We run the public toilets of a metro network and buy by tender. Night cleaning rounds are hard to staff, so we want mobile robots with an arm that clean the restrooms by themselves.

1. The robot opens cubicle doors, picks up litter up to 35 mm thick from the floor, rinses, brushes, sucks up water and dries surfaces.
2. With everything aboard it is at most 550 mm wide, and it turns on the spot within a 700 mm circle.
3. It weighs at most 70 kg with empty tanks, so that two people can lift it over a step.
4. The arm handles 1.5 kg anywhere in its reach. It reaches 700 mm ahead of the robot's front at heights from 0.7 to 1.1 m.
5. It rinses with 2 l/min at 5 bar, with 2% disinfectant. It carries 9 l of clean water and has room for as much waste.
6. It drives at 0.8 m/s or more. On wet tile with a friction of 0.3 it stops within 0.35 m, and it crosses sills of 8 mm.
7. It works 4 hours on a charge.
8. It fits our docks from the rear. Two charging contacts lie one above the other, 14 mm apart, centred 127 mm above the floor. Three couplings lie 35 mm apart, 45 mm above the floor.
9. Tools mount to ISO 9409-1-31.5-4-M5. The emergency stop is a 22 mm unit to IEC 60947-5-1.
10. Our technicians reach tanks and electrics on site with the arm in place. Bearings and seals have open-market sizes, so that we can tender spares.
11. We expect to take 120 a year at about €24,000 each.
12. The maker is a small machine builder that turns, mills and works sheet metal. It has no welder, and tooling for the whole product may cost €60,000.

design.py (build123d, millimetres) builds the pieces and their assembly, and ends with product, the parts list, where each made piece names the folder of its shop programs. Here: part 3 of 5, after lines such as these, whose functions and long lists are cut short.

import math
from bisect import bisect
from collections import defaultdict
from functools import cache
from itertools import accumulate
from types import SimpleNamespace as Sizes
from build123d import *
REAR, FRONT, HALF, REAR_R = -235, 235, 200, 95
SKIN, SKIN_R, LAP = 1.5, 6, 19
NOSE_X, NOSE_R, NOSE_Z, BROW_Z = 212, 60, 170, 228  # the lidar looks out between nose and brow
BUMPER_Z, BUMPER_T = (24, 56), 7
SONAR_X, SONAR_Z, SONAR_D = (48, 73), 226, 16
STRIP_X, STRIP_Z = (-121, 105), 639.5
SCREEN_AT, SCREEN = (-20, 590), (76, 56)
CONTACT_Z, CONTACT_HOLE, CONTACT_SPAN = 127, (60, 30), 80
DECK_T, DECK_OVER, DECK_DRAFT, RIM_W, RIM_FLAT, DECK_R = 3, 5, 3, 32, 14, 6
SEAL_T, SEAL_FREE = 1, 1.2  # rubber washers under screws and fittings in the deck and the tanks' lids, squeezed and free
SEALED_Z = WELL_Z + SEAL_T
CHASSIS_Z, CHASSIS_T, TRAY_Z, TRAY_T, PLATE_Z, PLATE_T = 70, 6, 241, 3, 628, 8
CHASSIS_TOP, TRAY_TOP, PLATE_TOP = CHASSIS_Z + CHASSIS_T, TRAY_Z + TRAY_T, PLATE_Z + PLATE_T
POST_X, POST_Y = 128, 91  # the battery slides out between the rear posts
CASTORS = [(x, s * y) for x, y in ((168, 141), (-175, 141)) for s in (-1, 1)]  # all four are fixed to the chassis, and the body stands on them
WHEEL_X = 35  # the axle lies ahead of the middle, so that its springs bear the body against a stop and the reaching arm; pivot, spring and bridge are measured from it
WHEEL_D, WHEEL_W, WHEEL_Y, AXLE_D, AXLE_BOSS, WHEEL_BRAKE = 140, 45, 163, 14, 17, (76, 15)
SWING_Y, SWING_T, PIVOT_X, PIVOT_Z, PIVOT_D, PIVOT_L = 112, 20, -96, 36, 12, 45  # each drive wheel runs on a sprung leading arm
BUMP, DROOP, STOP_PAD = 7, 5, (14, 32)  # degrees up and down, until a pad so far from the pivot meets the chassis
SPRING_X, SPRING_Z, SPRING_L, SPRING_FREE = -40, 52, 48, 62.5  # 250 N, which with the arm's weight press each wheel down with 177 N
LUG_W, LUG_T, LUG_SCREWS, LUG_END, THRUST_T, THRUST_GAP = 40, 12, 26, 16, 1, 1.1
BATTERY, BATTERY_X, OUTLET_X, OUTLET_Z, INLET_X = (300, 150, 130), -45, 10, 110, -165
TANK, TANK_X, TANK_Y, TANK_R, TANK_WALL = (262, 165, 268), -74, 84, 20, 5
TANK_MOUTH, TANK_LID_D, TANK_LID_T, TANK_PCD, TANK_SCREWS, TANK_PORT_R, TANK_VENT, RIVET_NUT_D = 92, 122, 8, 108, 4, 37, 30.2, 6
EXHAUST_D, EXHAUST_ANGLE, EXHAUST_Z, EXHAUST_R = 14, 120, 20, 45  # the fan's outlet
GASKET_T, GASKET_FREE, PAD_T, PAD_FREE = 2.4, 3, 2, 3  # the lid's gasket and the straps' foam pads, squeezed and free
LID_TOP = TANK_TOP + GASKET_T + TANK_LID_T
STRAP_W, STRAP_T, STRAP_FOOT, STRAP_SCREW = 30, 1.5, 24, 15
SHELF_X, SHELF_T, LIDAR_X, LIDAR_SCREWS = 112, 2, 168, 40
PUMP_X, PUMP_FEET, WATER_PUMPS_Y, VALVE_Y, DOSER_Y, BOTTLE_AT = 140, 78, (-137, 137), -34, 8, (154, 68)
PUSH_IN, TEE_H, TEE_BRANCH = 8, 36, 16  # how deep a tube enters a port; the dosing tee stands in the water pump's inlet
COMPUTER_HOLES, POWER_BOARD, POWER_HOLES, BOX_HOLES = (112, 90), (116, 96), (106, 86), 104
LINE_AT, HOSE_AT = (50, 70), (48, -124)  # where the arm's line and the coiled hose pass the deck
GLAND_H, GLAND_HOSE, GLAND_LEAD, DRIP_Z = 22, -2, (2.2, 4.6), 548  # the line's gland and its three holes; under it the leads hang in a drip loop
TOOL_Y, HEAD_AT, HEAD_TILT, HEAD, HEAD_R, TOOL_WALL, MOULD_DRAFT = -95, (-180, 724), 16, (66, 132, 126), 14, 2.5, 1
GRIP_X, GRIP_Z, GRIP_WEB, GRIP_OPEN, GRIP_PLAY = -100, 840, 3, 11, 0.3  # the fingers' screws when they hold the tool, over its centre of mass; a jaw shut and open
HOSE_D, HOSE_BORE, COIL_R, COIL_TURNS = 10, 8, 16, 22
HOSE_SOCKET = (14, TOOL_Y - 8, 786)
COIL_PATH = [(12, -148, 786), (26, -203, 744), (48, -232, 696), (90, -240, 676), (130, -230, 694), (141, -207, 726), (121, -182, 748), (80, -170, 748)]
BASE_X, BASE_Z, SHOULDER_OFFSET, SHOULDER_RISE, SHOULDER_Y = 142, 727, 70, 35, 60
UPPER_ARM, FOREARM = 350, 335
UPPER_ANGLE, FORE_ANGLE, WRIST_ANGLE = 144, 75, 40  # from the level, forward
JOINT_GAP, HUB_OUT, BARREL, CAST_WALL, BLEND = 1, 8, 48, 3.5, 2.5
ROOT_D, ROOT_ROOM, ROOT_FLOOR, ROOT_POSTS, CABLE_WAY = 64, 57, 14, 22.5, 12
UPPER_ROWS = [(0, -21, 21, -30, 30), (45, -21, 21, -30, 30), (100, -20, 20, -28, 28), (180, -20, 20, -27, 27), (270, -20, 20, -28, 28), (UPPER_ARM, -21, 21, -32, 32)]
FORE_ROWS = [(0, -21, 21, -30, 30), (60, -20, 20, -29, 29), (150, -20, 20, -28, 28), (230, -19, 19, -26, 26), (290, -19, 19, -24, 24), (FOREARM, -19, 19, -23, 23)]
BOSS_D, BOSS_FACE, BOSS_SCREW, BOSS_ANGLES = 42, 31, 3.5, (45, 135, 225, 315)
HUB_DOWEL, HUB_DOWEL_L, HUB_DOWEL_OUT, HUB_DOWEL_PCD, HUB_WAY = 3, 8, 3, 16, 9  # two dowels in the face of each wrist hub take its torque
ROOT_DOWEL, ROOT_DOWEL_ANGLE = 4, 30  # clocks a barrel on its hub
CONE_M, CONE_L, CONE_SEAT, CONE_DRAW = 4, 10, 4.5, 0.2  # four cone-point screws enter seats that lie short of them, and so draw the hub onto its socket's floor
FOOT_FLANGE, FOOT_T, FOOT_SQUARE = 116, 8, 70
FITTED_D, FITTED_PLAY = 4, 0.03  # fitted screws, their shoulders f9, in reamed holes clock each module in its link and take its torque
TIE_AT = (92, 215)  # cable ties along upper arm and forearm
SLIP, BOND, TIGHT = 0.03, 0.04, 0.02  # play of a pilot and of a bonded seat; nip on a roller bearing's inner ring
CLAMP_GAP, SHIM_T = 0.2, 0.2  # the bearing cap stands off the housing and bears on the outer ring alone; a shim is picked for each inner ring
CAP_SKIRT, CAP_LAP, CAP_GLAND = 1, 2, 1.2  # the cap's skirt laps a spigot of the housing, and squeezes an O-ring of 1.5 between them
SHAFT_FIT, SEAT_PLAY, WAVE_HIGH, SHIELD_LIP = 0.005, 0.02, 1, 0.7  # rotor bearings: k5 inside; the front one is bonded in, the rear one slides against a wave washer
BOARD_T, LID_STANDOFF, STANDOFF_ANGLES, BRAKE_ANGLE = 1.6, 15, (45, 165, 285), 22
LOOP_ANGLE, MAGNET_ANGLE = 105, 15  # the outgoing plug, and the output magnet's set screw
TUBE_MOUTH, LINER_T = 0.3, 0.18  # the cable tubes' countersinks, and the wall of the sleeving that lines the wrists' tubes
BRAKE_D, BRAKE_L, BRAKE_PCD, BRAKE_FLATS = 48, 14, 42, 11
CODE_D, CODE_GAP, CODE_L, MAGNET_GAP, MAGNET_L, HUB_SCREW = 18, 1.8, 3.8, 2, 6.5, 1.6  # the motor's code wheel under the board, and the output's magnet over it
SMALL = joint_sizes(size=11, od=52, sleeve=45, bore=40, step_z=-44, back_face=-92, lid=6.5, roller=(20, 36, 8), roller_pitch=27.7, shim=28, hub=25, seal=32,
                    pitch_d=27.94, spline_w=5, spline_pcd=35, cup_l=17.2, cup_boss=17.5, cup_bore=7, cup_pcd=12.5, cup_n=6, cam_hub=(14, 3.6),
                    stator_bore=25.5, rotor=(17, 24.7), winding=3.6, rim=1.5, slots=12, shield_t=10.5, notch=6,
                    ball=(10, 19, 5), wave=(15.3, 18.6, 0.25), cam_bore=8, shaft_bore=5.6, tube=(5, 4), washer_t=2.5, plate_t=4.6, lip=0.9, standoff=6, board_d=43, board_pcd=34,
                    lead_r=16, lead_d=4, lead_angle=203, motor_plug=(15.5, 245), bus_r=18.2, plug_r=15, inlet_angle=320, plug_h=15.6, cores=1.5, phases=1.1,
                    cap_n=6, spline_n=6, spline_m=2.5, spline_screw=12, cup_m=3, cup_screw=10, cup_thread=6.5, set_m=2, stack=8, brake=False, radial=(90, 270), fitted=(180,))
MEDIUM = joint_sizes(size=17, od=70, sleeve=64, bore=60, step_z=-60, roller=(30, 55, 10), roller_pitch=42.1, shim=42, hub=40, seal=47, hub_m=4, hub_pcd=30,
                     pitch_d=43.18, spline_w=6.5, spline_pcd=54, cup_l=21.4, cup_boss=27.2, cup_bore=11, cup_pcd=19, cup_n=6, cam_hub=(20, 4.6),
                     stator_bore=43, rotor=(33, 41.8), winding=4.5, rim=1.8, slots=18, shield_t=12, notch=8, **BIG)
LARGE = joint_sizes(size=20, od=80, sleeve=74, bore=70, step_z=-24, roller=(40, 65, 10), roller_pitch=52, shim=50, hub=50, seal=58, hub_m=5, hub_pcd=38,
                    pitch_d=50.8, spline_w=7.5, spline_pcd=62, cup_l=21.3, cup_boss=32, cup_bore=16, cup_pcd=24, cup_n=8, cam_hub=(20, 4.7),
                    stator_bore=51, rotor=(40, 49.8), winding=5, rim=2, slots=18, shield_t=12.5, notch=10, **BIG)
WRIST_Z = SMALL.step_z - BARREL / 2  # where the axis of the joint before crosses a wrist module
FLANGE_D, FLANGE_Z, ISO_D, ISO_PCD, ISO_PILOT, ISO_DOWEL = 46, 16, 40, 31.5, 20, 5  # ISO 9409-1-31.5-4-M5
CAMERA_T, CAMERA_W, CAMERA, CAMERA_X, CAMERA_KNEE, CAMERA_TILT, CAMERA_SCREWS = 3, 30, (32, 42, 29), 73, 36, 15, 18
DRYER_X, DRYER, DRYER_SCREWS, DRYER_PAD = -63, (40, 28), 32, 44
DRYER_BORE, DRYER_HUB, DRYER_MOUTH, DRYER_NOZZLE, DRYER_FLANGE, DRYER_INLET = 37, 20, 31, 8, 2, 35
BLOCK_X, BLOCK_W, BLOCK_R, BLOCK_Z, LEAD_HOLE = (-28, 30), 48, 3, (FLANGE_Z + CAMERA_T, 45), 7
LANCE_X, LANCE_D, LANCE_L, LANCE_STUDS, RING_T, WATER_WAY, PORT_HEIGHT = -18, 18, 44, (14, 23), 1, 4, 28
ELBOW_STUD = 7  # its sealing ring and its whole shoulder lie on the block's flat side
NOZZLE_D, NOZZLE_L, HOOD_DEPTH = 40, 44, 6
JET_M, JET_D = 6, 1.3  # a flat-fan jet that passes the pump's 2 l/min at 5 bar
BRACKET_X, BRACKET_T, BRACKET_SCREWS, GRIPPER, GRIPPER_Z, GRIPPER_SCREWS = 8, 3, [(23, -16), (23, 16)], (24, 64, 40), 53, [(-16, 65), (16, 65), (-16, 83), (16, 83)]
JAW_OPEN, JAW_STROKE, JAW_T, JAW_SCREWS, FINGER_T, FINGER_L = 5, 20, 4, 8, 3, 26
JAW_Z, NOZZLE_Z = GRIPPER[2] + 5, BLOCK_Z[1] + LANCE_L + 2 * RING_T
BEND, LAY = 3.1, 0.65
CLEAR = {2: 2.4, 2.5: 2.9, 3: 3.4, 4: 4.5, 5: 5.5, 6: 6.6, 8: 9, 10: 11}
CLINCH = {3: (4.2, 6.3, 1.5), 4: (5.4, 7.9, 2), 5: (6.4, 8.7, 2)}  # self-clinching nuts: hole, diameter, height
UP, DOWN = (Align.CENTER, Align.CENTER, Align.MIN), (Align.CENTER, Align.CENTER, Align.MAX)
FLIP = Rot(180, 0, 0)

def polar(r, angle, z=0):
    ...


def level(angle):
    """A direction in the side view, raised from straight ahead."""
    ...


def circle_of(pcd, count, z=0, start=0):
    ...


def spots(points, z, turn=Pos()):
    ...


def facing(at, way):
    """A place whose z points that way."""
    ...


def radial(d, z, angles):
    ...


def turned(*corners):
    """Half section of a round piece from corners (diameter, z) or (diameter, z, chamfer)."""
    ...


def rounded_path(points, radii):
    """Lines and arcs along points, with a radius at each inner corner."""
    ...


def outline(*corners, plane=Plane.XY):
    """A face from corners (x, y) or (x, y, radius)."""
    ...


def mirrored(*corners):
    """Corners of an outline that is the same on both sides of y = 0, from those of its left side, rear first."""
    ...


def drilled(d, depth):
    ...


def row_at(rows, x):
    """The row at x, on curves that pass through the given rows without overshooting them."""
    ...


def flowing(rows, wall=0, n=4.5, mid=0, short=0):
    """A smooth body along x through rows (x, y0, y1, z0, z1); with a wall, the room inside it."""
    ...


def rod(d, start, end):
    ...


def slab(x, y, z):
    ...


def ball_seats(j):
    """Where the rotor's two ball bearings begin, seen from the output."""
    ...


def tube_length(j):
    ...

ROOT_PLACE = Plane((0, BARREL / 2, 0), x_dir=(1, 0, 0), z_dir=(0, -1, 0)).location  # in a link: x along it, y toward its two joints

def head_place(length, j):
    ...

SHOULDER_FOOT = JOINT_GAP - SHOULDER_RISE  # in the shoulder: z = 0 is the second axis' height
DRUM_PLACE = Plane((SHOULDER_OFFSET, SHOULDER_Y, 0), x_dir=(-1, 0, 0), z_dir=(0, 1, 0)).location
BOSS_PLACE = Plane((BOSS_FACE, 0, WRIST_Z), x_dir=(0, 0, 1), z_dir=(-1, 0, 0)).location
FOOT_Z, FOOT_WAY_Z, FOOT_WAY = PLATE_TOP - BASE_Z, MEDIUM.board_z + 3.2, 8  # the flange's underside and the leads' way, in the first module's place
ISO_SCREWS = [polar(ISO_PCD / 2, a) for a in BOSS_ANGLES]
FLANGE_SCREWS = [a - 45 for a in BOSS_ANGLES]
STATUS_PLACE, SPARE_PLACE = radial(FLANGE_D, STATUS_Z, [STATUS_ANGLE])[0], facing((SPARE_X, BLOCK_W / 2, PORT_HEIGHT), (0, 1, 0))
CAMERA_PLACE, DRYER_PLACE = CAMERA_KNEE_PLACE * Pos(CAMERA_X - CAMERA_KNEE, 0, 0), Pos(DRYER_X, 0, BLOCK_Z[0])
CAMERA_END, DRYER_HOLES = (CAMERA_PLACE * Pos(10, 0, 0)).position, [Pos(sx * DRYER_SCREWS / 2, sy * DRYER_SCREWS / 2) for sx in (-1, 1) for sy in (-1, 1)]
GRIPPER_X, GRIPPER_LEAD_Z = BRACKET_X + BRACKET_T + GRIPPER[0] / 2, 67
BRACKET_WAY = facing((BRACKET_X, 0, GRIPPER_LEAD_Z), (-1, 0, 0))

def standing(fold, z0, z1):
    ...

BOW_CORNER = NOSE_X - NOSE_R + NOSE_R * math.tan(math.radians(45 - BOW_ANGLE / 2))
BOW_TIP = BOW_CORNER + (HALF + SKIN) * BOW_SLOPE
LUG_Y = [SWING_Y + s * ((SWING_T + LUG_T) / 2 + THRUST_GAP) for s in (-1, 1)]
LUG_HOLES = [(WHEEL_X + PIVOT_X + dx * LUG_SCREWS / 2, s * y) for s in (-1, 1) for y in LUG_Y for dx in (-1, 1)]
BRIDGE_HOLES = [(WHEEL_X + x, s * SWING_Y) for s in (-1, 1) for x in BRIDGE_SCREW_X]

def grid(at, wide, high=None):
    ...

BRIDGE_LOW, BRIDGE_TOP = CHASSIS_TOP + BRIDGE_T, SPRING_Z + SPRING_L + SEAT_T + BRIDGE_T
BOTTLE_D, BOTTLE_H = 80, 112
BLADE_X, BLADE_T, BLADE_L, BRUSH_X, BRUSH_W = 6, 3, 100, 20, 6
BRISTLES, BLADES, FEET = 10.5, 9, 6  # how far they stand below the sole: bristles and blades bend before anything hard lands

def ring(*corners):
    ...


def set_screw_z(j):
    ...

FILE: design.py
@cache
def make_wave_generator(j):
    """Its hub points into the cup."""
    hub, back, d = j.cam_hub[0], j.shield_z + 0.3, 0.95 * j.pitch_d
    with BuildPart() as cam:
        revolve(turned((j.cam_bore, j.spline_z + j.cam_hub[1]), (hub, j.spline_z + j.cam_hub[1]), (hub, j.spline_z), (d, j.spline_z, 0.3), (d, back), (0.92 * d, back), (0.92 * d, back + 1),
                       (0.8 * d, back + 1), (0.8 * d, back), (j.cam_bore, back, 0.3)), Axis.Z)
        with Locations(radial(hub, set_screw_z(j), (0, 90))):
            drilled(j.set_m, hub / 2)
    return cam.part


@cache
def make_stator(j):
    with BuildPart() as stack:
        revolve(turned((j.stator_bore, j.stack_z), (j.bore, j.stack_z), (j.bore, j.stack_z - j.stack), (j.stator_bore, j.stack_z - j.stack)), Axis.Z)
        with Locations((0, 0, j.stack_z)):
            with PolarLocations(j.stator_bore / 2, j.slots):
                Box(2.4, 1.2, j.stack, align=DOWN, mode=Mode.SUBTRACT)
    return stack.part


@cache
def make_windings(j):
    inner, outer = j.stator_bore + 2.6, j.bore - 2 * j.rim
    with BuildPart() as coils:
        for z, way in ((j.stack_z, 1), (j.stack_z - j.stack, -1)):
            revolve(turned((inner, z), (outer, z), (outer, z + way * j.winding, 1.2), (inner, z + way * j.winding, 1.2)), Axis.Z)
    return coils.part


@cache
def make_rotor(j):
    return ring((j.rotor[0], j.stack_z + 2), (j.rotor[1], j.stack_z + 2), (j.rotor[1], j.stack_z - j.stack - 2), (j.rotor[0], j.stack_z - j.stack - 2))


@cache
def make_brake_body():
    """Friction flange, armature and coil, with room for the disc between."""
    with BuildPart() as body:
        revolve(turned((18, 0), (BRAKE_D, 0), (BRAKE_D, BRAKE_L, 0.5), (18, BRAKE_L), (18, 4.2), (37, 4.2), (37, 1.8), (18, 1.8)), Axis.Z)
        with PolarLocations(BRAKE_PCD / 2, 3):
            Hole(CLEAR[2.5] / 2)
        with Locations(circle_of(BRAKE_PCD, 3, BRAKE_L)):
            drilled(4.8, 2.5)
    return body.part


@cache
def make_brake_disc():
    """Its hub slides on the shaft's two flats."""
    with BuildPart() as disc:
        revolve(turned((0, 0), (16.5, 0), (16.5, 2), (36, 2), (36, 4), (16.5, 4), (16.5, 9), (0, 9)), Axis.Z)
        with BuildSketch():
            Circle(MEDIUM.cam_bore / 2 + 0.01)
            Rectangle(BRAKE_FLATS + BOND, BRAKE_D, mode=Mode.INTERSECT)
        extrude(amount=9, mode=Mode.SUBTRACT)
    return disc.part


def hub_screw(d, length):
    """Where the M2 set screw enters the hub of a code wheel or magnet."""
    return facing((d / 2, 0, length - HUB_SCREW), (1, 0, 0))


@cache
def make_code_wheel(bore):
    """z = 0 is the face with the mirror track."""
    with BuildPart() as wheel:
        revolve(turned((bore + 0.02, 0), (CODE_D, 0), (CODE_D, 0.5), (bore + 5, 0.5), (bore + 5, CODE_L), (bore + 0.02, CODE_L, 0.3)), Axis.Z)
        with Locations(hub_screw(bore + 5, CODE_L)):
            drilled(2, 4)
    return wheel.part


@cache
def make_output_magnet(bore):
    """z = 0 is the magnet's face."""
    with BuildPart() as magnet:
        revolve(turned((bore + BOND, 0, 0.3), (bore + 6, 0), (bore + 6, MAGNET_L, 0.3), (bore + BOND, MAGNET_L)), Axis.Z)
        with Locations(hub_screw(bore + 6, MAGNET_L)):
            drilled(2, 4)
    return magnet.part


HUB_SIDE = WHEEL_Y - WHEEL_W / 2 - SWING_Y - SWING_T / 2


@cache
def make_hub_motor_axle():
    """With the brake's housing and the stator; z runs outward from the swing arm's outer face."""
    (d, length), a, b = WHEEL_BRAKE, HUB_SIDE - 0.5, HUB_SIDE + WHEEL_W - 7.5
    with BuildPart() as axle:
        revolve(turned((0, -SWING_T - 12), (12, -SWING_T - 12, 0.8), (12, -SWING_T + 1), (AXLE_D - SLIP, -SWING_T + 1), (AXLE_D - SLIP, 0), (22, 0), (22, a - length), (d, a - length, 1), (d, a), (22, a),
                       (22, a + 8), (96, a + 8), (96, b), (0, b)), Axis.Z)
        add(slab((-6, 6), (AXLE_D / 2 - 1, 9), (-SWING_T + 1, -2)), mode=Mode.SUBTRACT)
    return axle.part


@cache
def make_hub_motor_shell():
    a, b = HUB_SIDE, HUB_SIDE + WHEEL_W
    return ring((22.2, a), (112, a), (112, b), (0, b), (0, b - 7), (97, b - 7), (97, a + 7), (22.2, a + 7))

@cache
def make_hub_motor_tyre():
    with BuildPart() as tyre:
        revolve(turned((112, HUB_SIDE), (WHEEL_D, HUB_SIDE), (WHEEL_D, HUB_SIDE + WHEEL_W), (112, HUB_SIDE + WHEEL_W)), Axis.Z)
        fillet(tyre.edges().filter_by(GeomType.CIRCLE).group_by(SortBy.RADIUS)[-1], 8)
    return tyre.part


CASTOR_TRAIL, CASTOR_D = 15, 50


@cache
def make_castor_head():
    return ring((0, 15), (10, 15, 0.8), (10, 0), (36, 0), (36, -4), (12, -4), (12, -12.2), (18, -12.2), (18, -14), (0, -14))


@cache
def make_castor_fork():
    low = CASTOR_D / 2 - CHASSIS_Z
    with BuildPart() as fork:
        revolve(turned((12.2, -4.1), (36, -4.1), (36, -12.1), (12.2, -12.1)), Axis.Z)
        for y in (-11, 13):
            extrude(outline((-10, -10), (12, -10), (CASTOR_TRAIL + 10, low - 7, 5), (CASTOR_TRAIL - 6, low - 7, 5), plane=Plane.XZ.offset(-y)), 2, dir=(0, -1, 0))
        add(rod(6, (CASTOR_TRAIL, -15, low), (CASTOR_TRAIL, 15, low)))
    return fork.part


@cache
def make_castor_wheel():
    return ring((6.1, -10.8), (14, -10.8), (14, -9), (CASTOR_D, -9, 2.5), (CASTOR_D, 9, 2.5), (14, 9), (14, 10.8), (6.1, 10.8))


@cache
def make_battery():
    with BuildPart() as pack:
        Box(*BATTERY, align=UP)
        fillet(pack.edges().filter_by(Axis.Z), 8)
        chamfer(pack.edges().group_by(Axis.Z)[-1], 3)
        with Locations((OUTLET_X - BATTERY_X, BATTERY[1] / 2, OUTLET_Z)):
            Box(28, 12, 20, mode=Mode.SUBTRACT)  # sunk socket of the fused outlet
        with Locations([(INLET_X - BATTERY_X, s * BATTERY[1] / 2, CONTACT_Z - CHASSIS_TOP) for s in (-1, 1)]):
            Box(20, 12, 14, mode=Mode.SUBTRACT)  # sockets for the key switch and for charging
    return pack.part


@cache
def make_lidar():
    with BuildPart() as lidar:
        Box(56, 56, 20, align=UP)
        fillet(lidar.edges().filter_by(Axis.Z), 8)
        revolve(turned((0, 20), (54, 20), (50, 41, 2), (0, 41)), Axis.Z)
        with Locations(grid(FLIP, LIDAR_SCREWS, LIDAR_SCREWS)):
            drilled(3, 6)
    return lidar.part


def boxed(wide, high, deep, holes, fins=False):
    """A case on a foot plate 3 thick that reaches out to its screw holes."""
    with BuildPart() as case:
        Box(holes[0] + 10, high, 3, align=UP)
        Box(wide, high, deep, align=UP)
        if fins:
            with Locations((0, 0, deep)):
                with GridLocations(10, 0, 9, 1):
                    Box(6, high, 8, align=DOWN, mode=Mode.SUBTRACT)
        with Locations(grid(Pos(), *holes)):
            Hole(CLEAR[3] / 2)
    return case.part


@cache
def make_computer():
    return boxed(100, 104, 52, COMPUTER_HOLES, fins=True)


@cache
def make_wheel_driver():
    return boxed(92, 76, 30, (BOX_HOLES,), fins=True)


@cache
def make_power_unit():
    return boxed(92, 60, 38, (BOX_HOLES,))


def footed(width):
    Box(PUMP_FEET + 12, width, 4, align=UP)
    with GridLocations(PUMP_FEET, 0, 2, 1):
        Hole(CLEAR[4] / 2)


@cache
def make_pump(d, ports, tube):
    """Motor and head lie along the foot; the ports point up."""
    with BuildPart() as pump:
        footed(d - 6)
        add([rod(d - 8, (-32, 0, d / 2), (10, 0, d / 2)), slab((6, 32), (-d / 2, d / 2), (2, d)), slab((-28, 6), (-8, 8), (2, d / 2))])
        add([rod(11, (19, y, d - 1), (19, y, d + 10)) for y in (-ports / 2, ports / 2)])
        with Locations([(19, y, d + 10) for y in (-ports / 2, ports / 2)]):
            drilled(tube, PUSH_IN)
    return pump.part


@cache
def make_dosing_tee():
    """Water enters from above and agent from the side, each through a check valve; z = 0 is the top of the pump's port."""
    with BuildPart() as tee:
        revolve(turned((5.5, -PUSH_IN), (8, -PUSH_IN, 0.4), (8, 0), (15, 0, 1), (15, TEE_H, 1), (8, TEE_H), (8, TEE_H - PUSH_IN), (5.5, TEE_H - PUSH_IN)), Axis.Z)
        add(rod(10, (4, 0, TEE_H / 3), (TEE_BRANCH, 0, TEE_H / 3)))
        with Locations(facing((TEE_BRANCH, 0, TEE_H / 3), (1, 0, 0))):
            drilled(4, PUSH_IN)
            drilled(2.5, TEE_BRANCH)
    return tee.part


VALVE_PORTS = (-24, 24)


@cache
def make_valve_block():
    """Shuts the line to the arm, so that the jet doesn't drip."""
    with BuildPart() as valve:
        footed(30)
        add([slab((-32, 32), (-16, 16), (2, 26)), slab((-27, -3), (0, 16), (26, 56))] + [rod(11, (x, -9, 25), (x, -9, 36)) for x in VALVE_PORTS])
    return valve.part


@cache
def make_bottle():
    return ring((0, 0), (BOTTLE_D, 0, 3), (BOTTLE_D, BOTTLE_H - 22), (32, BOTTLE_H - 10), (32, BOTTLE_H), (0, BOTTLE_H), (0, BOTTLE_H - 12), (30, BOTTLE_H - 12), (BOTTLE_D - 2, BOTTLE_H - 23), (BOTTLE_D - 2, 1, 3), (0, 1))


@cache
def make_tank_fitting(dip, tube=8, bore=5.5):
    """Push-in bulkhead fitting M12 x 1, with a tube below."""
    return ring((bore, -dip), (tube, -dip), (tube, -14), (12, -14), (12, 0), (16, 0), (16, 14), (tube + 4, 14), (tube + 4, 18), (tube, 18), (tube, 6), (bore, 6))


@cache
def make_drain_valve():
    return ring((5.5, -14), (12, -14), (12, 0), (16, 0), (16, 32), (26, 32), (26, 52, 1), (12, 52), (12, 56), (8, 56), (8, 44), (5.5, 44))


@cache
def make_thumb_screw(length):
    """DIN 464, M4."""
    with BuildPart() as screw:
        revolve(turned((0, -length), (4, -length, 0.4), (4, 0), (8, 0), (8, 6), (16, 6), (16, 9.5, 0.4), (0, 9.5)), Axis.Z)
    return screw.part


@cache
def make_level_probe():
    return ring((0, -24), (10, -24), (10, -14), (12, -14), (12, 0), (16, 0), (16, 16, 1), (0, 16))


@cache
def make_suction_fan():
    """Its threaded inlet passes the lid, and the tank's air leaves by the spigot; the slots cool the motor with the body's air."""
    with BuildPart() as fan:
        revolve(turned((24, -22), (30, -22), (30, 0), (55, 0), (55, 30, 2), (38, 30), (38, 56, 2), (0, 56), (0, 27), (24, 27)), Axis.Z)
        add(rod(EXHAUST_D - 2, polar(20, EXHAUST_ANGLE, EXHAUST_Z), polar(EXHAUST_R, EXHAUST_ANGLE, EXHAUST_Z)))
        add(rod(EXHAUST_D - 4, (0, 0, EXHAUST_Z), polar(EXHAUST_R, EXHAUST_ANGLE, EXHAUST_Z)), mode=Mode.SUBTRACT)
        with Locations((0, 0, 36)):
            with PolarLocations(19, 8):
                Box(6, 4, 14, align=UP, mode=Mode.SUBTRACT)
    return fan.part


@cache
def make_float_cage():
    """Foam filter and a ball that shuts the fan's inlet when the tank is full."""
    with BuildPart() as cage:
        revolve(turned((30, 0), (44, 0), (44, -48, 2), (0, -48), (0, -46), (38, -46), (38, -16), (30, -16)), Axis.Z)
        with Locations((0, 0, -43)):
            with PolarLocations(20, 6):
                Box(8, 12, 24, align=UP, mode=Mode.SUBTRACT)
        with Locations((0, 0, -33)):
            Sphere(13.5)
    return cage.part


@cache
def make_breather():
    return ring((27, -12), (TANK_VENT - 1.2, -12), (TANK_VENT + 0.8, -TANK_LID_T - 0.1), (TANK_VENT - 0.2, -TANK_LID_T - 0.1), (TANK_VENT - 0.2, 0), (40, 0), (40, 12, 2), (4, 12), (4, 8), (27, 8))


@cache
def make_panel_part(hole, collar, rise, deep, bore=0):
    """A part that passes a panel from outside; its nut is a piece of its own."""
    return ring((bore, -deep), (hole, -deep), (hole, 0), (collar, 0), (collar, rise, min(rise / 3, 1.5)), (bore, rise))


@cache
def make_sonar():
    return ring((0, -12), (SONAR_D, -12, 0.5), (SONAR_D, 0), (SONAR_D + 3, 0), (SONAR_D + 3, 1.5, 0.6), (SONAR_D - 4, 1.5), (SONAR_D - 4, -1), (0, -1))


@cache
def make_stop_body():
    """The guard is two wings, which end below the pressed head's top and leave room for the fingers between them."""
    with BuildPart() as body:
        revolve(turned((0, -34), (22, -34), (22, 0), (30, 0), (38, 8), (38, 20, 1), (34, 20), (34, 10), (0, 10)), Axis.Z)
        with Locations((0, 0, 10)):
            Box(24, 40, 10, align=UP, mode=Mode.SUBTRACT)
    return body.part


@cache
def make_stop_head():
    return ring((0, 10), (12, 10), (12, 17), (30, 17), (30, 27, 2.5), (0, 27))


@cache
def make_screen():
    with BuildPart() as screen:
        extrude(outline(*mirrored((-SCREEN[0] / 2, SCREEN[1] / 2, 5), (SCREEN[0] / 2, SCREEN[1] / 2, 5))), 2, dir=(0, 0, 1))
        Box(SCREEN[0] - 11, SCREEN[1] - 11, 12, align=DOWN)
    return screen.part


CONTACT_PLACES = [Pos(0, y, -3) for y in (-7, 7)]


@cache
def make_contact_plate():
    with BuildPart() as plate:
        Box(CONTACT_HOLE[0] - 9, 8, 5, align=UP)
    return plate.part


@cache
def make_contact_block():
    with BuildPart() as block:
        with Locations((0, 0, -SKIN)):
            Box(CONTACT_SPAN + 12, CONTACT_HOLE[1] + 8, 12, align=DOWN)
        Box(CONTACT_HOLE[0] - 3, CONTACT_HOLE[1] - 3, SKIN, align=DOWN)
        add([at * make_contact_plate() for at in CONTACT_PLACES], mode=Mode.SUBTRACT)
        with Locations(grid(Pos(0, 0, -SKIN), CONTACT_SPAN)):
            drilled(4, 9)
    return block.part


@cache
def make_light_strip():
    with BuildPart() as strip:
        Box(STRIP_X[1] - STRIP_X[0], 7, 2.5, align=UP)
    return strip.part


@cache
def make_bumper():
    side = mirrored((POST_X + 10, HALF + SKIN), (BOW_CORNER, HALF + SKIN))
    fold = Sizes(path=[*side[:2], (BOW_TIP, 0), *side[2:]], t=BUMPER_T, r=NOSE_R, plane=Plane.XY)
    back = Wire(rounded_path(fold.path, [NOSE_R] * 3))
    with BuildPart() as bumper:
        standing(fold, *BUMPER_Z)
        fillet([e for z in (0, -1) for e in bumper.edges().group_by(Axis.Z)[z] if back.distance_to(((e @ 0.5).X, (e @ 0.5).Y, 0)) > BUMPER_T - 1], BUMPER_T - 1)
    return bumper.part


@cache
def make_depth_camera():
    with BuildPart() as camera:
        with BuildSketch():
            SlotOverall(90, 25)
        extrude(amount=11)
        with Locations([(x, 0, 11) for x in (-30, -8, 14, 30)]):
            drilled(8, 0.6)
        with Locations(grid(FLIP, 45)):
            drilled(3, 6)
    return camera.part


@cache
def make_wrist_camera():
    with BuildPart() as camera:
        with BuildSketch():
            RectangleRounded(*CAMERA[:2], 5)
        extrude(amount=CAMERA[2])
        chamfer(camera.edges().group_by(Axis.Z)[-1], 1)
        with Locations([(0, y, CAMERA[2]) for y in (-9, 9)]):
            drilled(11, 1.5)
        with Locations([FLIP * Pos(0, s * CAMERA_SCREWS / 2) for s in (-1, 1)]):
            drilled(3, 6)
    return camera.part


@cache
def make_drying_fan():
    with BuildPart() as fan:
        with BuildSketch():
            RectangleRounded(DRYER[0], DRYER[0], 3)
            Circle(DRYER_BORE / 2, mode=Mode.SUBTRACT)
        extrude(amount=DRYER[1])
        with Locations((0, 0, DRYER[1])):
            Cylinder(DRYER_HUB / 2, DRYER[1] - 2, align=DOWN)
            with PolarLocations(0, 2, 0, 180):
                Box(DRYER_BORE + 1, 1.2, 8, align=DOWN)
        with Locations(DRYER_HOLES):
            Hole(CLEAR[3] / 2)
    return fan.part


@cache
def make_gripper_body():
    """The jaws run in the slot of its front face."""
    with BuildPart() as body:
        Box(*GRIPPER, align=UP)
        chamfer(body.edges().filter_by(Axis.Z), 2)
        add([slab((-8.1, 8.1), (-JAW_STROKE - 8.5, JAW_STROKE + 8.5), (GRIPPER[2] - 8, GRIPPER[2] - 2)), slab((-6.1, 6.1), (-JAW_STROKE - JAW_T, JAW_STROKE + JAW_T), (GRIPPER[2] - 3, GRIPPER[2]))], mode=Mode.SUBTRACT)
        with Locations([facing((-GRIPPER[0] / 2, y, z - GRIPPER_Z), (-1, 0, 0)) for y, z in GRIPPER_SCREWS]):
            drilled(3, 6)
    return body.part


@cache
def make_gripper_jaw():
    """Drawn shut, with its rack."""
    with BuildPart() as jaw:
        add([slab((-8, 8), (0, 8), (GRIPPER[2] - 5, GRIPPER[2] - 2.1)), slab((0.5, 8), (0, 8), (GRIPPER[2] - 7.9, GRIPPER[2] - 5)), slab((0.5, 8), (-JAW_STROKE - 1, 0), (GRIPPER[2] - 7.9, GRIPPER[2] - 5.5)),
             slab((-6, 6), (0, JAW_T), (GRIPPER[2] - 3, GRIPPER[2] + 1)), slab((-7.5, 7.5), (0, JAW_T), (GRIPPER[2] + 0.5, JAW_Z + 4))])
        with Locations([facing((s * JAW_SCREWS / 2, JAW_T, JAW_Z), (0, 1, 0)) for s in (-1, 1)]):
            drilled(3, JAW_T)
    return jaw.part


@cache
def make_elbow_fitting():
    with BuildPart() as elbow:
        revolve(turned((0, 18), (12, 18, 1.5), (12, 0), (6, 0), (6, -ELBOW_STUD), (0, -ELBOW_STUD)), Axis.Z)
        add(rod(13, (0, 0, 11), (20, 0, 11)))
        add([rod(3.5, (0, 0, -ELBOW_STUD), (0, 0, 12)), rod(4, (0, 0, 11), (20, 0, 11)), rod(8, (8, 0, 11), (20, 0, 11))], mode=Mode.SUBTRACT)
    return elbow.part


@cache
def make_grommet(bore, hole):
    return ring((bore, 2), (hole + 6, 2, 1), (hole + 6, 0), (hole, 0), (hole, -DECK_T), (hole + 3, -DECK_T), (hole + 1, -DECK_T - 2), (bore, -DECK_T - 2))


@cache
def make_line_gland():
    """M25 x 1.5 to EN 62444; its cap nut squeezes a rubber insert round the hose and both leads."""
    with BuildPart() as gland:
        revolve(turned((18, -10), (25, -10, 0.8), (25, 0), (31, 0), (31, 1.5), (25, 1.5), (25, 7), (28, 7), (28, GLAND_H, 4), (0, GLAND_H), (0, GLAND_H - 10), (18, GLAND_H - 10)), Axis.Z)
        for z, high in ((1.5, 4), (7, 8)):
            with BuildSketch(Plane.XY.offset(z)):
                RegularPolygon(14.5, 6, major_radius=False)
                Circle(12, mode=Mode.SUBTRACT)
            extrude(amount=high)
        with Locations((0, GLAND_HOSE)):
            Hole(4)
        with Locations([(s * GLAND_LEAD[0], GLAND_LEAD[1]) for s in (-1, 1)]):
            Hole(1.5)
    return gland.part


@cache
def make_lead_bush(hole, wall):
    """Lines a hole that a lead passes."""
    return ring((hole - 1.6, 0.4), (hole + 0.6, 0.4), (hole + 0.6, 0), (hole, 0), (hole, -wall, 0.2), (hole - 1.6, -wall))


@cache
def make_tube_liner():
    """Keeps the cores off a wrist's cable tube. It is threaded through, and both its ends are then flared hot."""
    outside, lip, length = SMALL.tube[1] - BOND, SMALL.tube[0] - 0.1, tube_length(SMALL)
    rise, inside = (lip - outside) / 2, outside - 2 * LINER_T
    end = [(outside, TUBE_MOUTH), (lip, TUBE_MOUTH - rise), (lip - 2 * LINER_T, TUBE_MOUTH - rise - 0.1), (inside, TUBE_MOUTH - 0.1)]
    return ring(*end, *[(d, length - z) for d, z in end[::-1]])


@cache
def make_lead_seal():
    """Shuts the tool block's hole round the gripper's three cores."""
    with BuildPart() as seal:
        revolve(turned((0, 1), (LEAD_HOLE + 2, 1), (LEAD_HOLE + 2, 0), (LEAD_HOLE + 0.9, 0), (LEAD_HOLE + 0.9, -8, 0.8), (0, -8)), Axis.Z)
        with PolarLocations(LAY * SMALL.cores, 3, LOOP_ANGLE):
            Hole(SMALL.cores / 2)
    return seal.part


@cache
def make_jet():
    """The slot across its mouth spreads the water to a fan."""
    with BuildPart() as jet:
        with BuildSketch():
            RegularPolygon(4, 6, major_radius=False)
        extrude(amount=5)
        Cylinder(JET_M / 2, 7, align=DOWN)
        revolve(turned((0, -7), (3.5, -7), (3.5, 2), (JET_D, 3), (JET_D, 5), (0, 5)), Axis.Z, mode=Mode.SUBTRACT)
        with Locations((0, 0, 5)):
            Box(10, 1.6, 1, align=DOWN, mode=Mode.SUBTRACT)
    return jet.part


@cache
def make_status_lamp():
    return ring((0, 0), (3.9, 0), (3.9, 5, 0.9), (0, 5))


@cache
def make_clinch_nut(m):
    hole, d, height = CLINCH[m]
    return ring((m, -0.9), (hole, -0.9), (hole, 0), (d, 0), (d, height), (m, height))


@cache
def make_strap_pad():
    with BuildPart() as pad:
        Box(STRAP_W, STRAP_W, PAD_FREE, align=UP)
    return pad.part


@cache
def make_rivet_nut():
    """Closed end, M4."""
    return ring((4, 0.5), (9, 0.5), (9, 0), (RIVET_NUT_D, 0), (RIVET_NUT_D, -14, 0.5), (0, -14), (0, -13), (4, -13))


@cache
def make_brush_strip():
    with BuildPart() as strip:
        Box(BRUSH_W, BLADE_L, 6, align=UP)
        with GridLocations(0, 8, 1, 12):
            Cylinder(2.4, BRISTLES, align=DOWN)
    return strip.part


def two_arcs(a, u, b, v):
    """From a, heading u, to b, heading v."""
    chord, k = b - a, 2 - 2 * u.dot(v)
    along = chord.dot(u + v)
    leg = (math.sqrt(along ** 2 + k * chord.dot(chord)) - along) / k
    middle = (a + u * leg + b - v * leg) / 2
    return [Edge.make_tangent_arc(a, u, middle), Edge.make_tangent_arc(middle, (b - v * leg - middle).normalized(), b)]


@cache
def make_coiled_hose():
    """From the tool's neck over the rim, and back to the deck."""
    spine, halves = Edge.make_spline([Vector(p) for p in COIL_PATH]), 2 * COIL_TURNS
    start, end, out = Vector(HOSE_SOCKET) - Vector(0, 2, 0), Vector(*HOSE_AT, SEALED_Z + 2), Vector(0, 0, -1)
    marks = [(start - Vector(0, 12, 0), Vector(0, -1, 0))]
    for k in range(halves + 1):
        along = spine.tangent_at(k / halves)
        out = (along * out.dot(along) - out).normalized()
        marks.append((spine.position_at(k / halves) + out * COIL_R, (along.cross(out) * math.tau * COIL_R + along * spine.length / COIL_TURNS).normalized()))
    marks.append((end + Vector(0, 0, 25), Vector(0, 0, -1)))
    path = Wire([Edge.make_line(start, marks[0][0]), *(arc for a, b in zip(marks, marks[1:]) for arc in two_arcs(*a, *b)), Edge.make_line(marks[-1][0], end)])
    with BuildPart() as hose:
        with BuildSketch(Plane(start, z_dir=(0, -1, 0))):
            Circle(HOSE_D / 2)
            Circle(HOSE_BORE / 2, mode=Mode.SUBTRACT)
        sweep(path=path)
    return hose.part


@cache
def make_deck_fitting():
    """Push-in bulkhead union for the coiled hose."""
    return ring((HOSE_BORE, 2), (HOSE_D, 2), (HOSE_D, 12), (20, 12, 1), (20, 0), (16, 0), (16, -20), (HOSE_D, -20), (HOSE_D, -10), (HOSE_BORE, -10))


def cable_tie(rows, x, line):
    """A band round a link at x, with an eye for the line on the side given."""
    _, y0, y1, z0, z1 = row_at(rows, x)
    band = [(x - 2, y0, y1, z0, z1), (x + 2, y0, y1, z0, z1)]
    eye = z1 + 7.5 if line > 0 else z0 - 7.5
    with BuildPart() as tie:
        add([flowing(band, -1.2), rod(14.6, (x - 2, 0, eye), (x + 2, 0, eye))])
        add([flowing([(x - 3, *band[0][1:]), (x + 3, *band[0][1:])]), rod(12.4, (x - 3, 0, eye), (x + 3, 0, eye))], mode=Mode.SUBTRACT)
    return tie.part


@cache
def make_upper_tie():
    return cable_tie(UPPER_ROWS, TIE_AT[0], -1)


@cache
def make_fore_tie():
    return cable_tie(FORE_ROWS, TIE_AT[1], 1)


# ======== Where each copy stands, on which body, and how it goes in
places, bodies, joins, standard = defaultdict(list), defaultdict(list), [], {}
X, Y, Z = Vector(1, 0, 0), Vector(0, 1, 0), Vector(0, 0, 1)
SCREW_NAMES = {"ISO4762": "Cap screw", "ISO7380": "Button screw", "ISO10642": "Countersunk screw", "ISO4026": "Set screw", "TAPPING": "Tapping screw"}


def xyz(v):
    return [round(c, 4) + 0.0 for c in v]


def way_of(at, local=Z):
    return (at * Pos(local)).position - at.position


def fit(piece, body, *spots):
    """Stands copies of a piece on a body, and gives their names."""
    names = []
    for at in spots or [Pos()]:
        places[piece].append(at)
        names.append(f"{piece}-{len(places[piece])}")
    bodies[body] += names
    return names


def put(names, way=Z, travel=150):
    return {"put": names, "from": xyz(way), "travel": travel}


def group(name, steps, way=Z, travel=150):
    return [{"group": name, "steps": steps}, put(["@" + name], way, travel)]


def join(a, b, how):
    joins.extend([one, b[0], how] for one in a)


def along_axes(piece, body, spots, travel, sense=1):
    """Steps that bring copies in along their own axes, all of one direction together."""
    steps = defaultdict(list)
    for at in spots:
        steps[tuple(xyz(way_of(at) * sense))] += fit(piece, body, at)
    return [put(names, way, travel) for way, names in steps.items()]


HARD, PLATED = "blackened steel", "zinc steel"  # the bearing caps' screws get wet: they have a zinc flake coat, and their heads are bedded in sealant


def screws(kind, m, length, body, spots, finish="stainless steel"):
    """Screws of class 12.9 clamp gears and bearings. Every metal thread gets a locking and sealing compound, which is no piece"""
    size = f"{m}x{length}" if kind == "TAPPING" else f"M{m}x{length}"
    name = f"{SCREW_NAMES[kind]} {size}" + {"stainless steel": "", HARD: " high-tensile", PLATED: " high-tensile"}.get(finish, " black")
    standard[name] = {"bought": f"{kind} {size}", "material": "alloy steel 12.9" if finish in (HARD, PLATED) else "stainless steel A2", "finish": finish}
    return along_axes(name, body, spots, length + 8)


def lid_screws(m, body, spots):
    """A nylon ring under each head keeps the water out."""
    return [*along_axes(f"Sealing ring M{m}", body, spots, 20), *screws("ISO4762", m, 10, body, [at * Pos(0, 0, 0.5) for at in spots], "blackened stainless steel")]


def cone_screws(body, at, z, angles):
    """Each point bears on the outer flank of its seat in a wrist hub."""
    tip = (SMALL.hub - SLIP - CONE_SEAT) / 2 + CONE_DRAW + CONE_M / 8
    return along_axes("Cone screw M4x10", body, [at * p for p in radial(2 * (tip + CONE_L), z, angles)], CONE_L + 8)


def clinch_nuts(m, sheet, spots, body="frame"):
    steps = along_axes(f"Clinch nut M{m}", body, spots, 10)
    join(names_in(steps), sheet, "press")
    return steps


def names_in(steps):
    return [name for step in steps for name in step["put"]]


def frame_at(origin, z, x):
    return Plane(origin, x_dir=x, z_dir=z).location


UPPER_WAY, FORE_WAY, WRIST_WAY, TOOL_WAY = level(UPPER_ANGLE), level(FORE_ANGLE), level(WRIST_ANGLE), level(WRIST_ANGLE - 90)
SHOULDER = Pos(BASE_X, 0, BASE_Z + SHOULDER_RISE)
J1, J2 = frame_at((BASE_X, 0, BASE_Z), Z, -X), SHOULDER * DRUM_PLACE
UPPER = frame_at(J2.position + Y * (JOINT_GAP + BARREL / 2), UPPER_WAY.cross(-Y), UPPER_WAY)
J3 = UPPER * head_place(UPPER_ARM, MEDIUM)
FORE = frame_at(J3.position - Y * (JOINT_GAP + BARREL / 2), FORE_WAY.cross(Y), FORE_WAY)
J4 = FORE * head_place(FOREARM, SMALL)
J5 = frame_at(J4.position + Y * (JOINT_GAP + BOSS_FACE) - WRIST_WAY * WRIST_Z, WRIST_WAY, -Y)
J6 = frame_at(J5.position + WRIST_WAY * (JOINT_GAP + BOSS_FACE) - TOOL_WAY * WRIST_Z, TOOL_WAY, -WRIST_WAY)
TOOL = frame_at(J6.position, TOOL_WAY, WRIST_WAY)
ARM = [  # name, module, its place, the hub's x, the link before and the link after, range from the pose as drawn, speed
    ("base", MEDIUM, J1, X, "frame", "shoulder", [-180, 180], 180),
    ("shoulder", LARGE, J2, UPPER_WAY, "shoulder", "upper arm", [-16, 182], 180),
    ("elbow", MEDIUM, J3, FORE_WAY, "upper arm", "forearm", [-85, 130], 180),
    ("wrist pitch", SMALL, J4, WRIST_WAY, "forearm", "wrist 1", [-150, 150], 225),
    ("wrist yaw", SMALL, J5, TOOL_WAY, "wrist 1", "wrist 2", [-120, 120], 225),
    ("wrist roll", SMALL, J6, WRIST_WAY + Y, "wrist 2", "tool head", [-120, 120], 225)]
RATIO, TORQUES = 100, {11: (5, 8.5), 17: (24, 54), 20: (49, 70)}  # rated and peak, N m; the drivers' current limits the peak, and the motor the largest joint's rated torque
GEARS = {11: "5 N m", 17: "24 N m", 20: "52 N m, high-torque type"}
joints, couples, drives, cables = [], [], [], []


def hinge(name, on, moves, at, axis, **more):
    joints.append({"name": name, "type": "hinge", "on": on, "moves": moves, "at": xyz(at), "axis": xyz(axis), **more})


def ball_bearing(j, at, z, rotor, link):
    place, name = at * Pos(0, 0, z - j.ball[2]), "6800" if j is SMALL else "6802"
    return fit(f"Bearing {name} inner", rotor, place), fit(f"Bearing {name} outer", link, place)


def joint_module(name, j, at, hub_x, link, moved, sweep, speed):
    """Builds a module on the bench, slides it into its link, and closes the lid."""
    n, out, rotor, hub_at = j.size, way_of(at), f"{name} rotor", frame_at(at.position, way_of(at), hub_x)
    big, back = "wrist" if j is SMALL else "arm", lambda z, turn=Pos(): at * Pos(0, 0, z) * turn * FLIP
    case, fitted = ("Foot", ()) if link == "frame" else (f"Joint housing {n}", j.fitted)
    o_ring = fit(f"O-ring {j.od - 2 * CAP_SKIRT}", link, at * Pos(0, 0, -j.cap_t - CLAMP_GAP - CAP_LAP / 2))
    housing, hub, shaft = fit(case, link, at), fit(f"Hub {n}", moved, hub_at), fit(f"Rotor shaft {n}", rotor, at)
    outer, inner = fit(f"Roller bearing {n} outer", link, at * Pos(0, 0, j.washer_z)), fit(f"Roller bearing {n} inner", moved, at * Pos(0, 0, j.washer_z))
    tube, cap, seal = fit(f"Cable tube {big}", moved, at * Pos(0, 0, j.tube_z)), fit(f"Bearing cap {n}", link, at), fit(f"Lip seal {n}", link, at)
    cup, cam, stator, ring_ = fit(f"Flexspline {n}", moved, hub_at), fit(f"Wave generator {n}", rotor, at), fit(f"Stator {n}", link, at), fit(f"Rotor {n}", rotor, at)
    front, rear = fit(f"Front shield {n}", link, at), fit(f"Rear shield {n}", link, at)
    first, second = (ball_bearing(j, at, z, rotor, link) for z in ball_seats(j))
    shim, wave = fit(f"Shim {n}", moved, at * Pos(0, 0, j.bearing_z)), fit(f"Wave washer {big}", link, at * Pos(0, 0, j.back_z + SHIELD_LIP))
    set_screw, bush = 3 if j is SMALL else 4, fit(f"Lead bush {big}", link, back(j.back_z, Pos(polar(j.lead_r, j.lead_angle))))
    liner = [{"put": fit("Tube liner", moved, at * Pos(0, 0, j.tube_z)), "in_place": "threaded"}] if j is SMALL else []
    steps = [put(housing, out), put(o_ring, out, 20), put(outer + inner, out), *group(f"{name} hub", [put(hub, out), put(tube, -out), *liner, put(shim, -out)], out),
             *group(f"{name} cap", [put(cap, out), put(seal, -out, 30)], out, 40),
             *screws("ISO4762", 2.5, 8, link, [at * p for p in circle_of(j.cap_pcd, j.cap_n, -2.8)], PLATED),
             put(fit(f"Cup washer {n}", moved, hub_at), -out), put(cup, -out),
             *screws("ISO4762", j.cup_m, j.cup_screw, moved, [hub_at * p * FLIP for p in circle_of(j.cup_pcd, j.cup_n, j.cup_z - j.boss_t)], HARD),
             put(fit(f"Circular spline {n}", link, at), -out),
             *group(f"{name} rotor", [put(shaft, out), put(ring_, -out), put(second[0] + second[1], -out, 40),  # both bearings are pressed on while an anvil reaches the shaft's other end
                                      *group(f"{name} shield", [put(front, out), put(first[0] + first[1], -out, 30)], out, 60), put(cam, out, 40),
                                      *screws("ISO4026", j.set_m, set_screw, rotor, [at * p for p in radial(j.cam_bore + 2 * set_screw - 0.02, set_screw_z(j), (0, 90))])], -out),
             *screws("ISO4762", j.spline_m, j.spline_screw, link, [at * p * FLIP for p in circle_of(j.spline_pcd, j.spline_n, j.shield_z - j.spline_m)], HARD),
             put(stator + fit(f"Windings {n}", link, at), -out),
             *group(f"{name} rear shield", [put(rear, out), put(wave, out, 30), put(bush, -out, 15)], -out)]
    if j.brake:
        disc = fit("Brake disc", rotor, back(j.back_z))
        steps += [put(fit("Brake body", link, back(j.back_z)) + disc, -out, 60), *screws("ISO4762", 2.5, 16, link, [at * p * FLIP for p in circle_of(BRAKE_PCD, 3, j.back_z - BRAKE_L + 2.5)])]
    posts = [Pos(polar(j.board_pcd / 2, a)) for a in STANDOFF_ANGLES]
    code, magnet = at * Pos(0, 0, j.board_z + CODE_GAP), back(j.top_z - MAGNET_GAP, Rot(0, 0, MAGNET_ANGLE))
    steps += [put(fit(f"Code wheel {big}", rotor, code), -out, 40), *screws("ISO4026", 2, 3, rotor, [code * hub_screw((BRAKE_FLATS if j.brake else j.cam_bore - 0.02) + 6, CODE_L)]),
              put(fit(f"Standoff M2.5x{j.standoff}", link, *[back(j.back_z, p) for p in posts]), -out, 40), put(fit(f"Driver board {big}", link, back(j.board_z)), -out, 40),
              put(fit(f"Output magnet {big}", moved, magnet), -out, 40), *screws("ISO4026", 2, 3, moved, [magnet * hub_screw(j.tube[0] + 6, MAGNET_L)]),
              put(fit(f"Standoff M2.5x{LID_STANDOFF}", link, *[back(j.top_z, p) for p in posts]), -out, 40)]
    if j is SMALL:
        dowels = fit("Dowel 3x8", moved, *[hub_at * p for p in circle_of(HUB_DOWEL_PCD, 2, HUB_OUT + HUB_DOWEL_OUT - HUB_DOWEL_L, 90)])
    else:
        dowels = fit("Dowel 4x12", moved, hub_at * Pos(polar(j.hub_pcd / 2, ROOT_DOWEL_ANGLE, HUB_OUT - 6)))
    steps.append(put(dowels, out, 30))
    for a, b, how in ((dowels, hub, "press"), (tube, hub, "glue"), (seal, cap, "press"), (ring_, shaft, "glue"), (stator, housing, "glue"),
                      (first[0], shaft, "press"), (second[0], shaft, "press"), (first[1], front, "glue"), (bush, rear, "glue")):
        join(a, b, how)
    hinge(name, link, moved, at.position, out, range=sweep)
    hinge(rotor, link, rotor, at.position, out)
    couples.append({"follows": rotor, "drive": name, "ratio": -RATIO, "between": cam + cup, "unit": True})
    drives.append({"joint": name, "by": stator + ring_, "rated": TORQUES[n][0], "peak": TORQUES[n][1], "speed": speed, "brake": j.brake})
    lid_at = back(j.back_face)
    closing = [*screws("ISO10642", 3, 10, link, [at * p for p in radial(j.od, j.screw_z, j.radial)], "blackened stainless steel"),
               *along_axes(f"Sealing ring M{FITTED_D}", link, [at * p for p in radial(j.od, j.screw_z, fitted)], 20),
               *along_axes(f"Fitted screw {big}", link, [at * p for p in radial(j.bore + 1, j.screw_z, fitted)], 20),
               *group(f"{name} lid", [put(fit(f"Joint lid {n}", link, lid_at), out), put(fit(f"O-ring {j.sleeve}", link, lid_at * Pos(0, 0, -2)), out, 20)], -out, 30),
               *lid_screws(2.5, link, [back(j.standoff_z - 4, p) for p in posts])]
    return group(f"{name} module", steps, out) + closing

def root_fixing(j, at, body):
    """Screws a barrel to the hub below it, and closes it."""
    up, posts = way_of(at), [at * Pos(polar(ROOT_POSTS, a, ROOT_FLOOR)) for a in (90, 270)]
    return [*screws("ISO4762", j.hub_m, 14, body, [at * p for p in circle_of(j.hub_pcd, 6, ROOT_FLOOR)], HARD), put(fit("Standoff M3x30", body, *posts), up, 60),
            *group(f"{body} lid", [put(fit("Root lid", body, at * Pos(0, 0, BARREL)), up), put(fit(f"O-ring {ROOT_ROOM}", body, at * Pos(0, 0, BARREL - 2)), -up, 20)], up, 30),
            *lid_screws(3, body, [p * Pos(0, 0, 34) for p in posts])]


def tool_head_steps():
    body, out, near, across = "tool head", TOOL_WAY, way_of(TOOL, Y), WRIST_WAY
    flange, dowel = fit("Tool flange", body, TOOL), fit("Dowel 5x12", body, TOOL * Pos(ISO_PCD / 2, 0, FLANGE_Z - 4.5))
    join(dowel, flange, "press")
    sheet, camera, dryer = fit("Camera plate", body, TOOL), TOOL * CAMERA_PLACE, TOOL * DRYER_PLACE
    plate = [put(sheet, out), *clinch_nuts(3, sheet, [dryer * at * Pos(0, 0, -CAMERA_T) * FLIP for at in DRYER_HOLES], body),
             put(fit("Wrist camera", body, camera), way_of(camera), 40), *screws("ISO7380", 3, 8, body, [camera * Pos(0, s * CAMERA_SCREWS / 2, -CAMERA_T) * FLIP for s in (-1, 1)]),
             put(fit("Drying fan", body, dryer), out, 40), put(fit("Dryer nozzle", body, dryer * Pos(0, 0, DRYER[1])), out, 20),
             *screws("ISO7380", 3, 35, body, [dryer * at * Pos(0, 0, DRYER[1] + DRYER_FLANGE) for at in DRYER_HOLES], "blackened stainless steel")]
    grip = TOOL * Pos(GRIPPER_X, 0, GRIPPER_Z)
    case, jaws, fingers = fit("Gripper body", body, grip), [], []
    for side, turn in (("near finger", 0), ("far finger", 180)):
        at = grip * Rot(0, 0, turn) * Pos(0, JAW_OPEN, 0)
        face = at * Pos(0, JAW_T + FINGER_T, JAW_Z) * Rot(90, 0, 0)
        jaws += fit("Gripper jaw", side, at)
        finger, pad = fit("Finger", side, face), fit("Finger pad", side, face * Pos(0, 0, FINGER_T))
        join(pad, finger, "glue")
        fingers += [*group(side, [put(finger), put(pad, way_of(face), 10)], way_of(at, Y), 30), *screws("ISO7380", 3, 6, side, [face * Pos(s * JAW_SCREWS / 2, 0) * FLIP for s in (-1, 1)])]
        joints.append({"name": side, "type": "slide", "on": body, "moves": side, "at": xyz(at.position), "axis": xyz(way_of(at, Y)), "range": [-JAW_OPEN, JAW_STROKE - JAW_OPEN]})
    couples.append({"follows": "far finger", "drive": "near finger", "ratio": 1, "between": jaws[::-1], "unit": True})
    drives.append({"joint": "near finger", "by": case + jaws[:1], "rated": 50, "peak": 65, "speed": 40, "brake": False})  # its worm keeps the grip without power
    lance, bracket, bush = TOOL * Pos(LANCE_X, 0, BLOCK_Z[1] + RING_T), fit("Gripper bracket", body, TOOL), fit("Lead bush gripper", body, TOOL * BRACKET_WAY)
    block, seal, lamp = fit("Tool block", body, TOOL), fit("Lead seal", body, J6 * Pos(0, 0, BLOCK_Z[1])), fit("Status lamp", body, TOOL * STATUS_PLACE * Pos(0, 0, -4))
    for a, b, how in ((bush, bracket, "glue"), (seal, block, "press"), (lamp, flange, "glue")):
        join(a, b, how)
    return [put(flange, out, 30), *cone_screws(body, TOOL, JOINT_GAP + BOSS_SCREW, FLANGE_SCREWS), put(dowel, out, 20), put(lamp, way_of(TOOL * STATUS_PLACE), 15),
            *group("cameras", plate, out, 40), put(block, out, 60), put(seal, out, 20), *screws("ISO7380", 3, 6, body, [TOOL * SPARE_PLACE]),
            *screws("ISO4762", 5, 30, body, [TOOL * Pos(p + Z * (BLOCK_Z[1] - 6)) for p in ISO_SCREWS]),
            put(bracket, out, 40), put(bush, -across, 4), *screws("ISO7380", 3, 8, body, [TOOL * Pos(*p, BLOCK_Z[1] + BRACKET_T) for p in BRACKET_SCREWS]),
            put(case + jaws, across, 60), *screws("ISO7380", 3, 8, body, [TOOL * facing((BRACKET_X, y, z), -X) for y, z in GRIPPER_SCREWS]), *fingers,
            put(fit("Sealing ring M10", body, lance * Pos(0, 0, -RING_T)), out, 90), put(fit("Lance", body, lance), out, 90),
            put(fit("Sealing ring M10", body, lance * Pos(0, 0, LANCE_L)), out, 40), put(fit("Nozzle", body, lance * Pos(0, 0, LANCE_L + RING_T)), out, 60),
            put(fit("Jet", body, JET), out, 20), put(fit("Sealing ring M6", body, ELBOW * Pos(0, 0, -RING_T)), near, 30), put(fit("Elbow fitting", body, ELBOW), near, 30)]


ELBOW = TOOL * frame_at((LANCE_X, BLOCK_W / 2 + RING_T, PORT_HEIGHT), Y, level(235))
JET = TOOL * Pos(LANCE_X, 0, NOZZLE_Z + NOZZLE_L - HOOD_DEPTH)


def through_dryer(z):
    """A point in the drying fan's air way."""
    return (TOOL * DRYER_PLACE * Pos(polar((DRYER_HUB + DRYER_MOUTH) / 4, 22.5, z))).position


def arm_steps():
    modules = [joint_module(*row) for row in ARM]
    bush = fit("Lead bush foot", "frame", J1 * radial(MEDIUM.od, FOOT_WAY_Z, [0])[0])
    join(bush, ["Foot-1"], "glue")
    foot = [*group("foot", modules[0] + [put(bush, -X, 30)]), *screws("ISO4762", 6, 16, "frame", grid(Pos(BASE_X, 0, PLATE_TOP + FOOT_T), FOOT_SQUARE, FOOT_SQUARE))]
    upper, fore = fit("Upper arm", "upper arm", UPPER), fit("Forearm", "forearm", FORE)
    ties = fit("Upper arm tie", "upper arm", UPPER), fit("Forearm tie", "forearm", FORE)
    join(ties[0], upper, "tie")
    join(ties[1], fore, "tie")
    steps = [*group("shoulder", [put(fit("Shoulder", "shoulder", SHOULDER))] + modules[1]), *root_fixing(MEDIUM, SHOULDER * Pos(0, 0, SHOULDER_FOOT), "shoulder"),
             *group("upper arm", [put(upper)] + modules[2], Y), *root_fixing(LARGE, UPPER * ROOT_PLACE, "upper arm"),
             *group("forearm", [put(fore)] + modules[3], -Y), *root_fixing(MEDIUM, FORE * ROOT_PLACE, "forearm")]
    for body, at, module in (("wrist 1", J5, modules[4]), ("wrist 2", J6, modules[5])):
        steps += [*group(body, [put(fit("Wrist housing", body, at))] + module, way_of(at, -X), 40), *cone_screws(body, at * BOSS_PLACE, BOSS_SCREW, BOSS_ANGLES)]
    return foot, steps + tool_head_steps() + [{"put": ties[0] + ties[1], "in_place": "tied"}]


def over_tool(height):
    """Joint angles that stand the gripper upright, so high over its seats in the suction tool."""
    to = Vector(GRIP_X + GRIPPER_X - BASE_X, TOOL_Y, GRIP_Z + GRIPPER_Z + JAW_Z + height - J2.position.Z)
    beside, wrist = J6.position.Y, J6.position - J4.position
    out = math.sqrt(to.X ** 2 + to.Y ** 2 - beside ** 2)
    base = math.degrees(math.atan2(to.Y, to.X) - math.atan2(beside, out))
    ahead, above = out - SHOULDER_OFFSET - wrist.dot(WRIST_WAY), to.Z + wrist.dot(TOOL_WAY)
    span, rise = math.hypot(ahead, above), math.degrees(math.atan2(above, ahead))
    corner = lambda near, far: math.degrees(math.acos((near ** 2 + span ** 2 - far ** 2) / (2 * near * span)))
    upper, fore = rise + corner(UPPER_ARM, FOREARM), rise - corner(FOREARM, UPPER_ARM)
    angles = base, UPPER_ANGLE - upper, fore - FORE_ANGLE + UPPER_ANGLE - upper, WRIST_ANGLE + fore - FORE_ANGLE, 0, base + 180
    return {row[0]: round(angle, 3) for row, angle in zip(ARM, angles)}


wheels, stops, springs = [], [], []


def castor(x, y):
    k = len(places["Castor head"]) + 1
    at, fork, wheel = Pos(x, y, CHASSIS_Z) * Rot(0, 0, 180), f"castor {k}", f"castor wheel {k}"
    axle = at * Pos(CASTOR_TRAIL, 0, CASTOR_D / 2 - CHASSIS_Z) * Rot(90, 0, 0)
    roller = fit("Castor wheel", wheel, axle)
    hinge(fork, "frame", fork, at.position, Z)
    hinge(wheel, fork, wheel, axle.position, Y)
    wheels.append([wheel, roller[0]])
    return put(fit("Castor head", "frame", at) + fit("Castor fork", fork, at) + roller, -Z, 40)


def running_gear_steps():
    f, pivot_x, spring_x = "frame", WHEEL_X + PIVOT_X, WHEEL_X + SPRING_X
    steps = [put(fit("Chassis", f)), *(castor(*at) for at in CASTORS), put(fit("Nut M10", f, *spots(CASTORS, CHASSIS_TOP)), Z, 30)]
    for side, s in (("right", -1), ("left", 1)):
        swing, wheel, face = f"{side} swing", f"{side} wheel", s * (SWING_Y + SWING_T / 2)
        hub, pivot = frame_at((WHEEL_X, face, WHEEL_D / 2), Y * s, -X * s), lambda y: facing((pivot_x, s * y, PIVOT_Z), Y * s)
        hinge(swing, f, swing, (pivot_x, s * SWING_Y, PIVOT_Z), Y, range=[-BUMP, DROOP])  # on a level floor it stands at 0; the wheel follows a sill of 11 or a dip of 8
        hinge(wheel, swing, wheel, hub.position, Y)
        arm, bush = fit("Swing arm", swing, Pos(WHEEL_X, s * SWING_Y, 0) * Rot(90, 0, 0)), fit("Pivot bush", swing, pivot(SWING_Y - SWING_T / 2))
        axle, shell, tyre = fit("Hub motor axle", swing, hub), fit("Hub motor shell", wheel, hub), fit("Hub motor tyre", wheel, hub)
        cheeks = [step for way, y in zip((-1, 1), LUG_Y) for step in (put(fit("Thrust washer", f, pivot(y - way * (LUG_T + THRUST_T) / 2 - THRUST_T / 2)), Y * s * way, 15),
                                                                      put(fit("Pivot lug", f, frame_at((pivot_x, s * y, CHASSIS_Z), Y, X)), Y * s * way, 15))]
        low, high = Pos(spring_x, s * SWING_Y, SPRING_Z), Pos(spring_x, s * SWING_Y, SPRING_Z + SPRING_L)
        lower, upper, spring, bridge = fit("Spring seat", swing, low), fit("Spring seat", f, high * FLIP), fit("Wheel spring", f, low), fit("Spring bridge", f, Pos(WHEEL_X, s * SWING_Y))
        steps += [*group(wheel, [put(arm), put(bush, Y * s, 40), put(lower, Z, 50), put(fit("Pivot pin", f, pivot(SWING_Y - PIVOT_L / 2)), Y * s, 50), *cheeks,
                                 *screws("ISO4026", 6, 10, f, [facing((pivot_x, s * y, PIVOT_Z - (PIVOT_D - SLIP) / 2 - 10), -Z) for y in LUG_Y]),
                                 put(axle + shell + tyre, Y * s, 60), put(fit("Nut M12", swing, hub * Pos(0, 0, -SWING_T) * FLIP), -Y * s, 30),
                                 *screws("ISO4026", 6, 10, swing, [Pos(WHEEL_X, s * SWING_Y, (WHEEL_D + AXLE_D) / 2 - 1 + 10)])], -Z),
                  *screws("ISO4762", 6, 16, f, spots([p for p in LUG_HOLES if p[1] * s > 0], CHASSIS_TOP)),
                  put(spring, Z, 60), *group(f"{side} bridge", [put(bridge), put(upper, -Z, 40)], Z, 60), *screws("ISO7380", 5, 8, f, spots([p for p in BRIDGE_HOLES if p[1] * s > 0], BRIDGE_LOW))]
        for a, b, how in ((bush, arm, "press"), (lower, arm, "glue"), (upper, bridge, "glue")):
            join(a, b, how)
        springs.append({"copy": spring[0], "from": [swing, xyz(low.position)], "to": [f, xyz(high.position)]})
        stops.extend({"joint": swing, "at": end, "between": arm + ["Chassis-1"]} for end in (-BUMP, DROOP))
        drives.append({"joint": wheel, "by": axle + shell, "rated": 5, "peak": 12, "speed": 720, "brake": True})
        wheels.append([wheel, tyre[0]])
    return steps


def tank_port(y, angle, height=0):
    return Vector(TANK_X, y, LID_TOP + SEAL_T + height) + polar(TANK_PORT_R, angle)
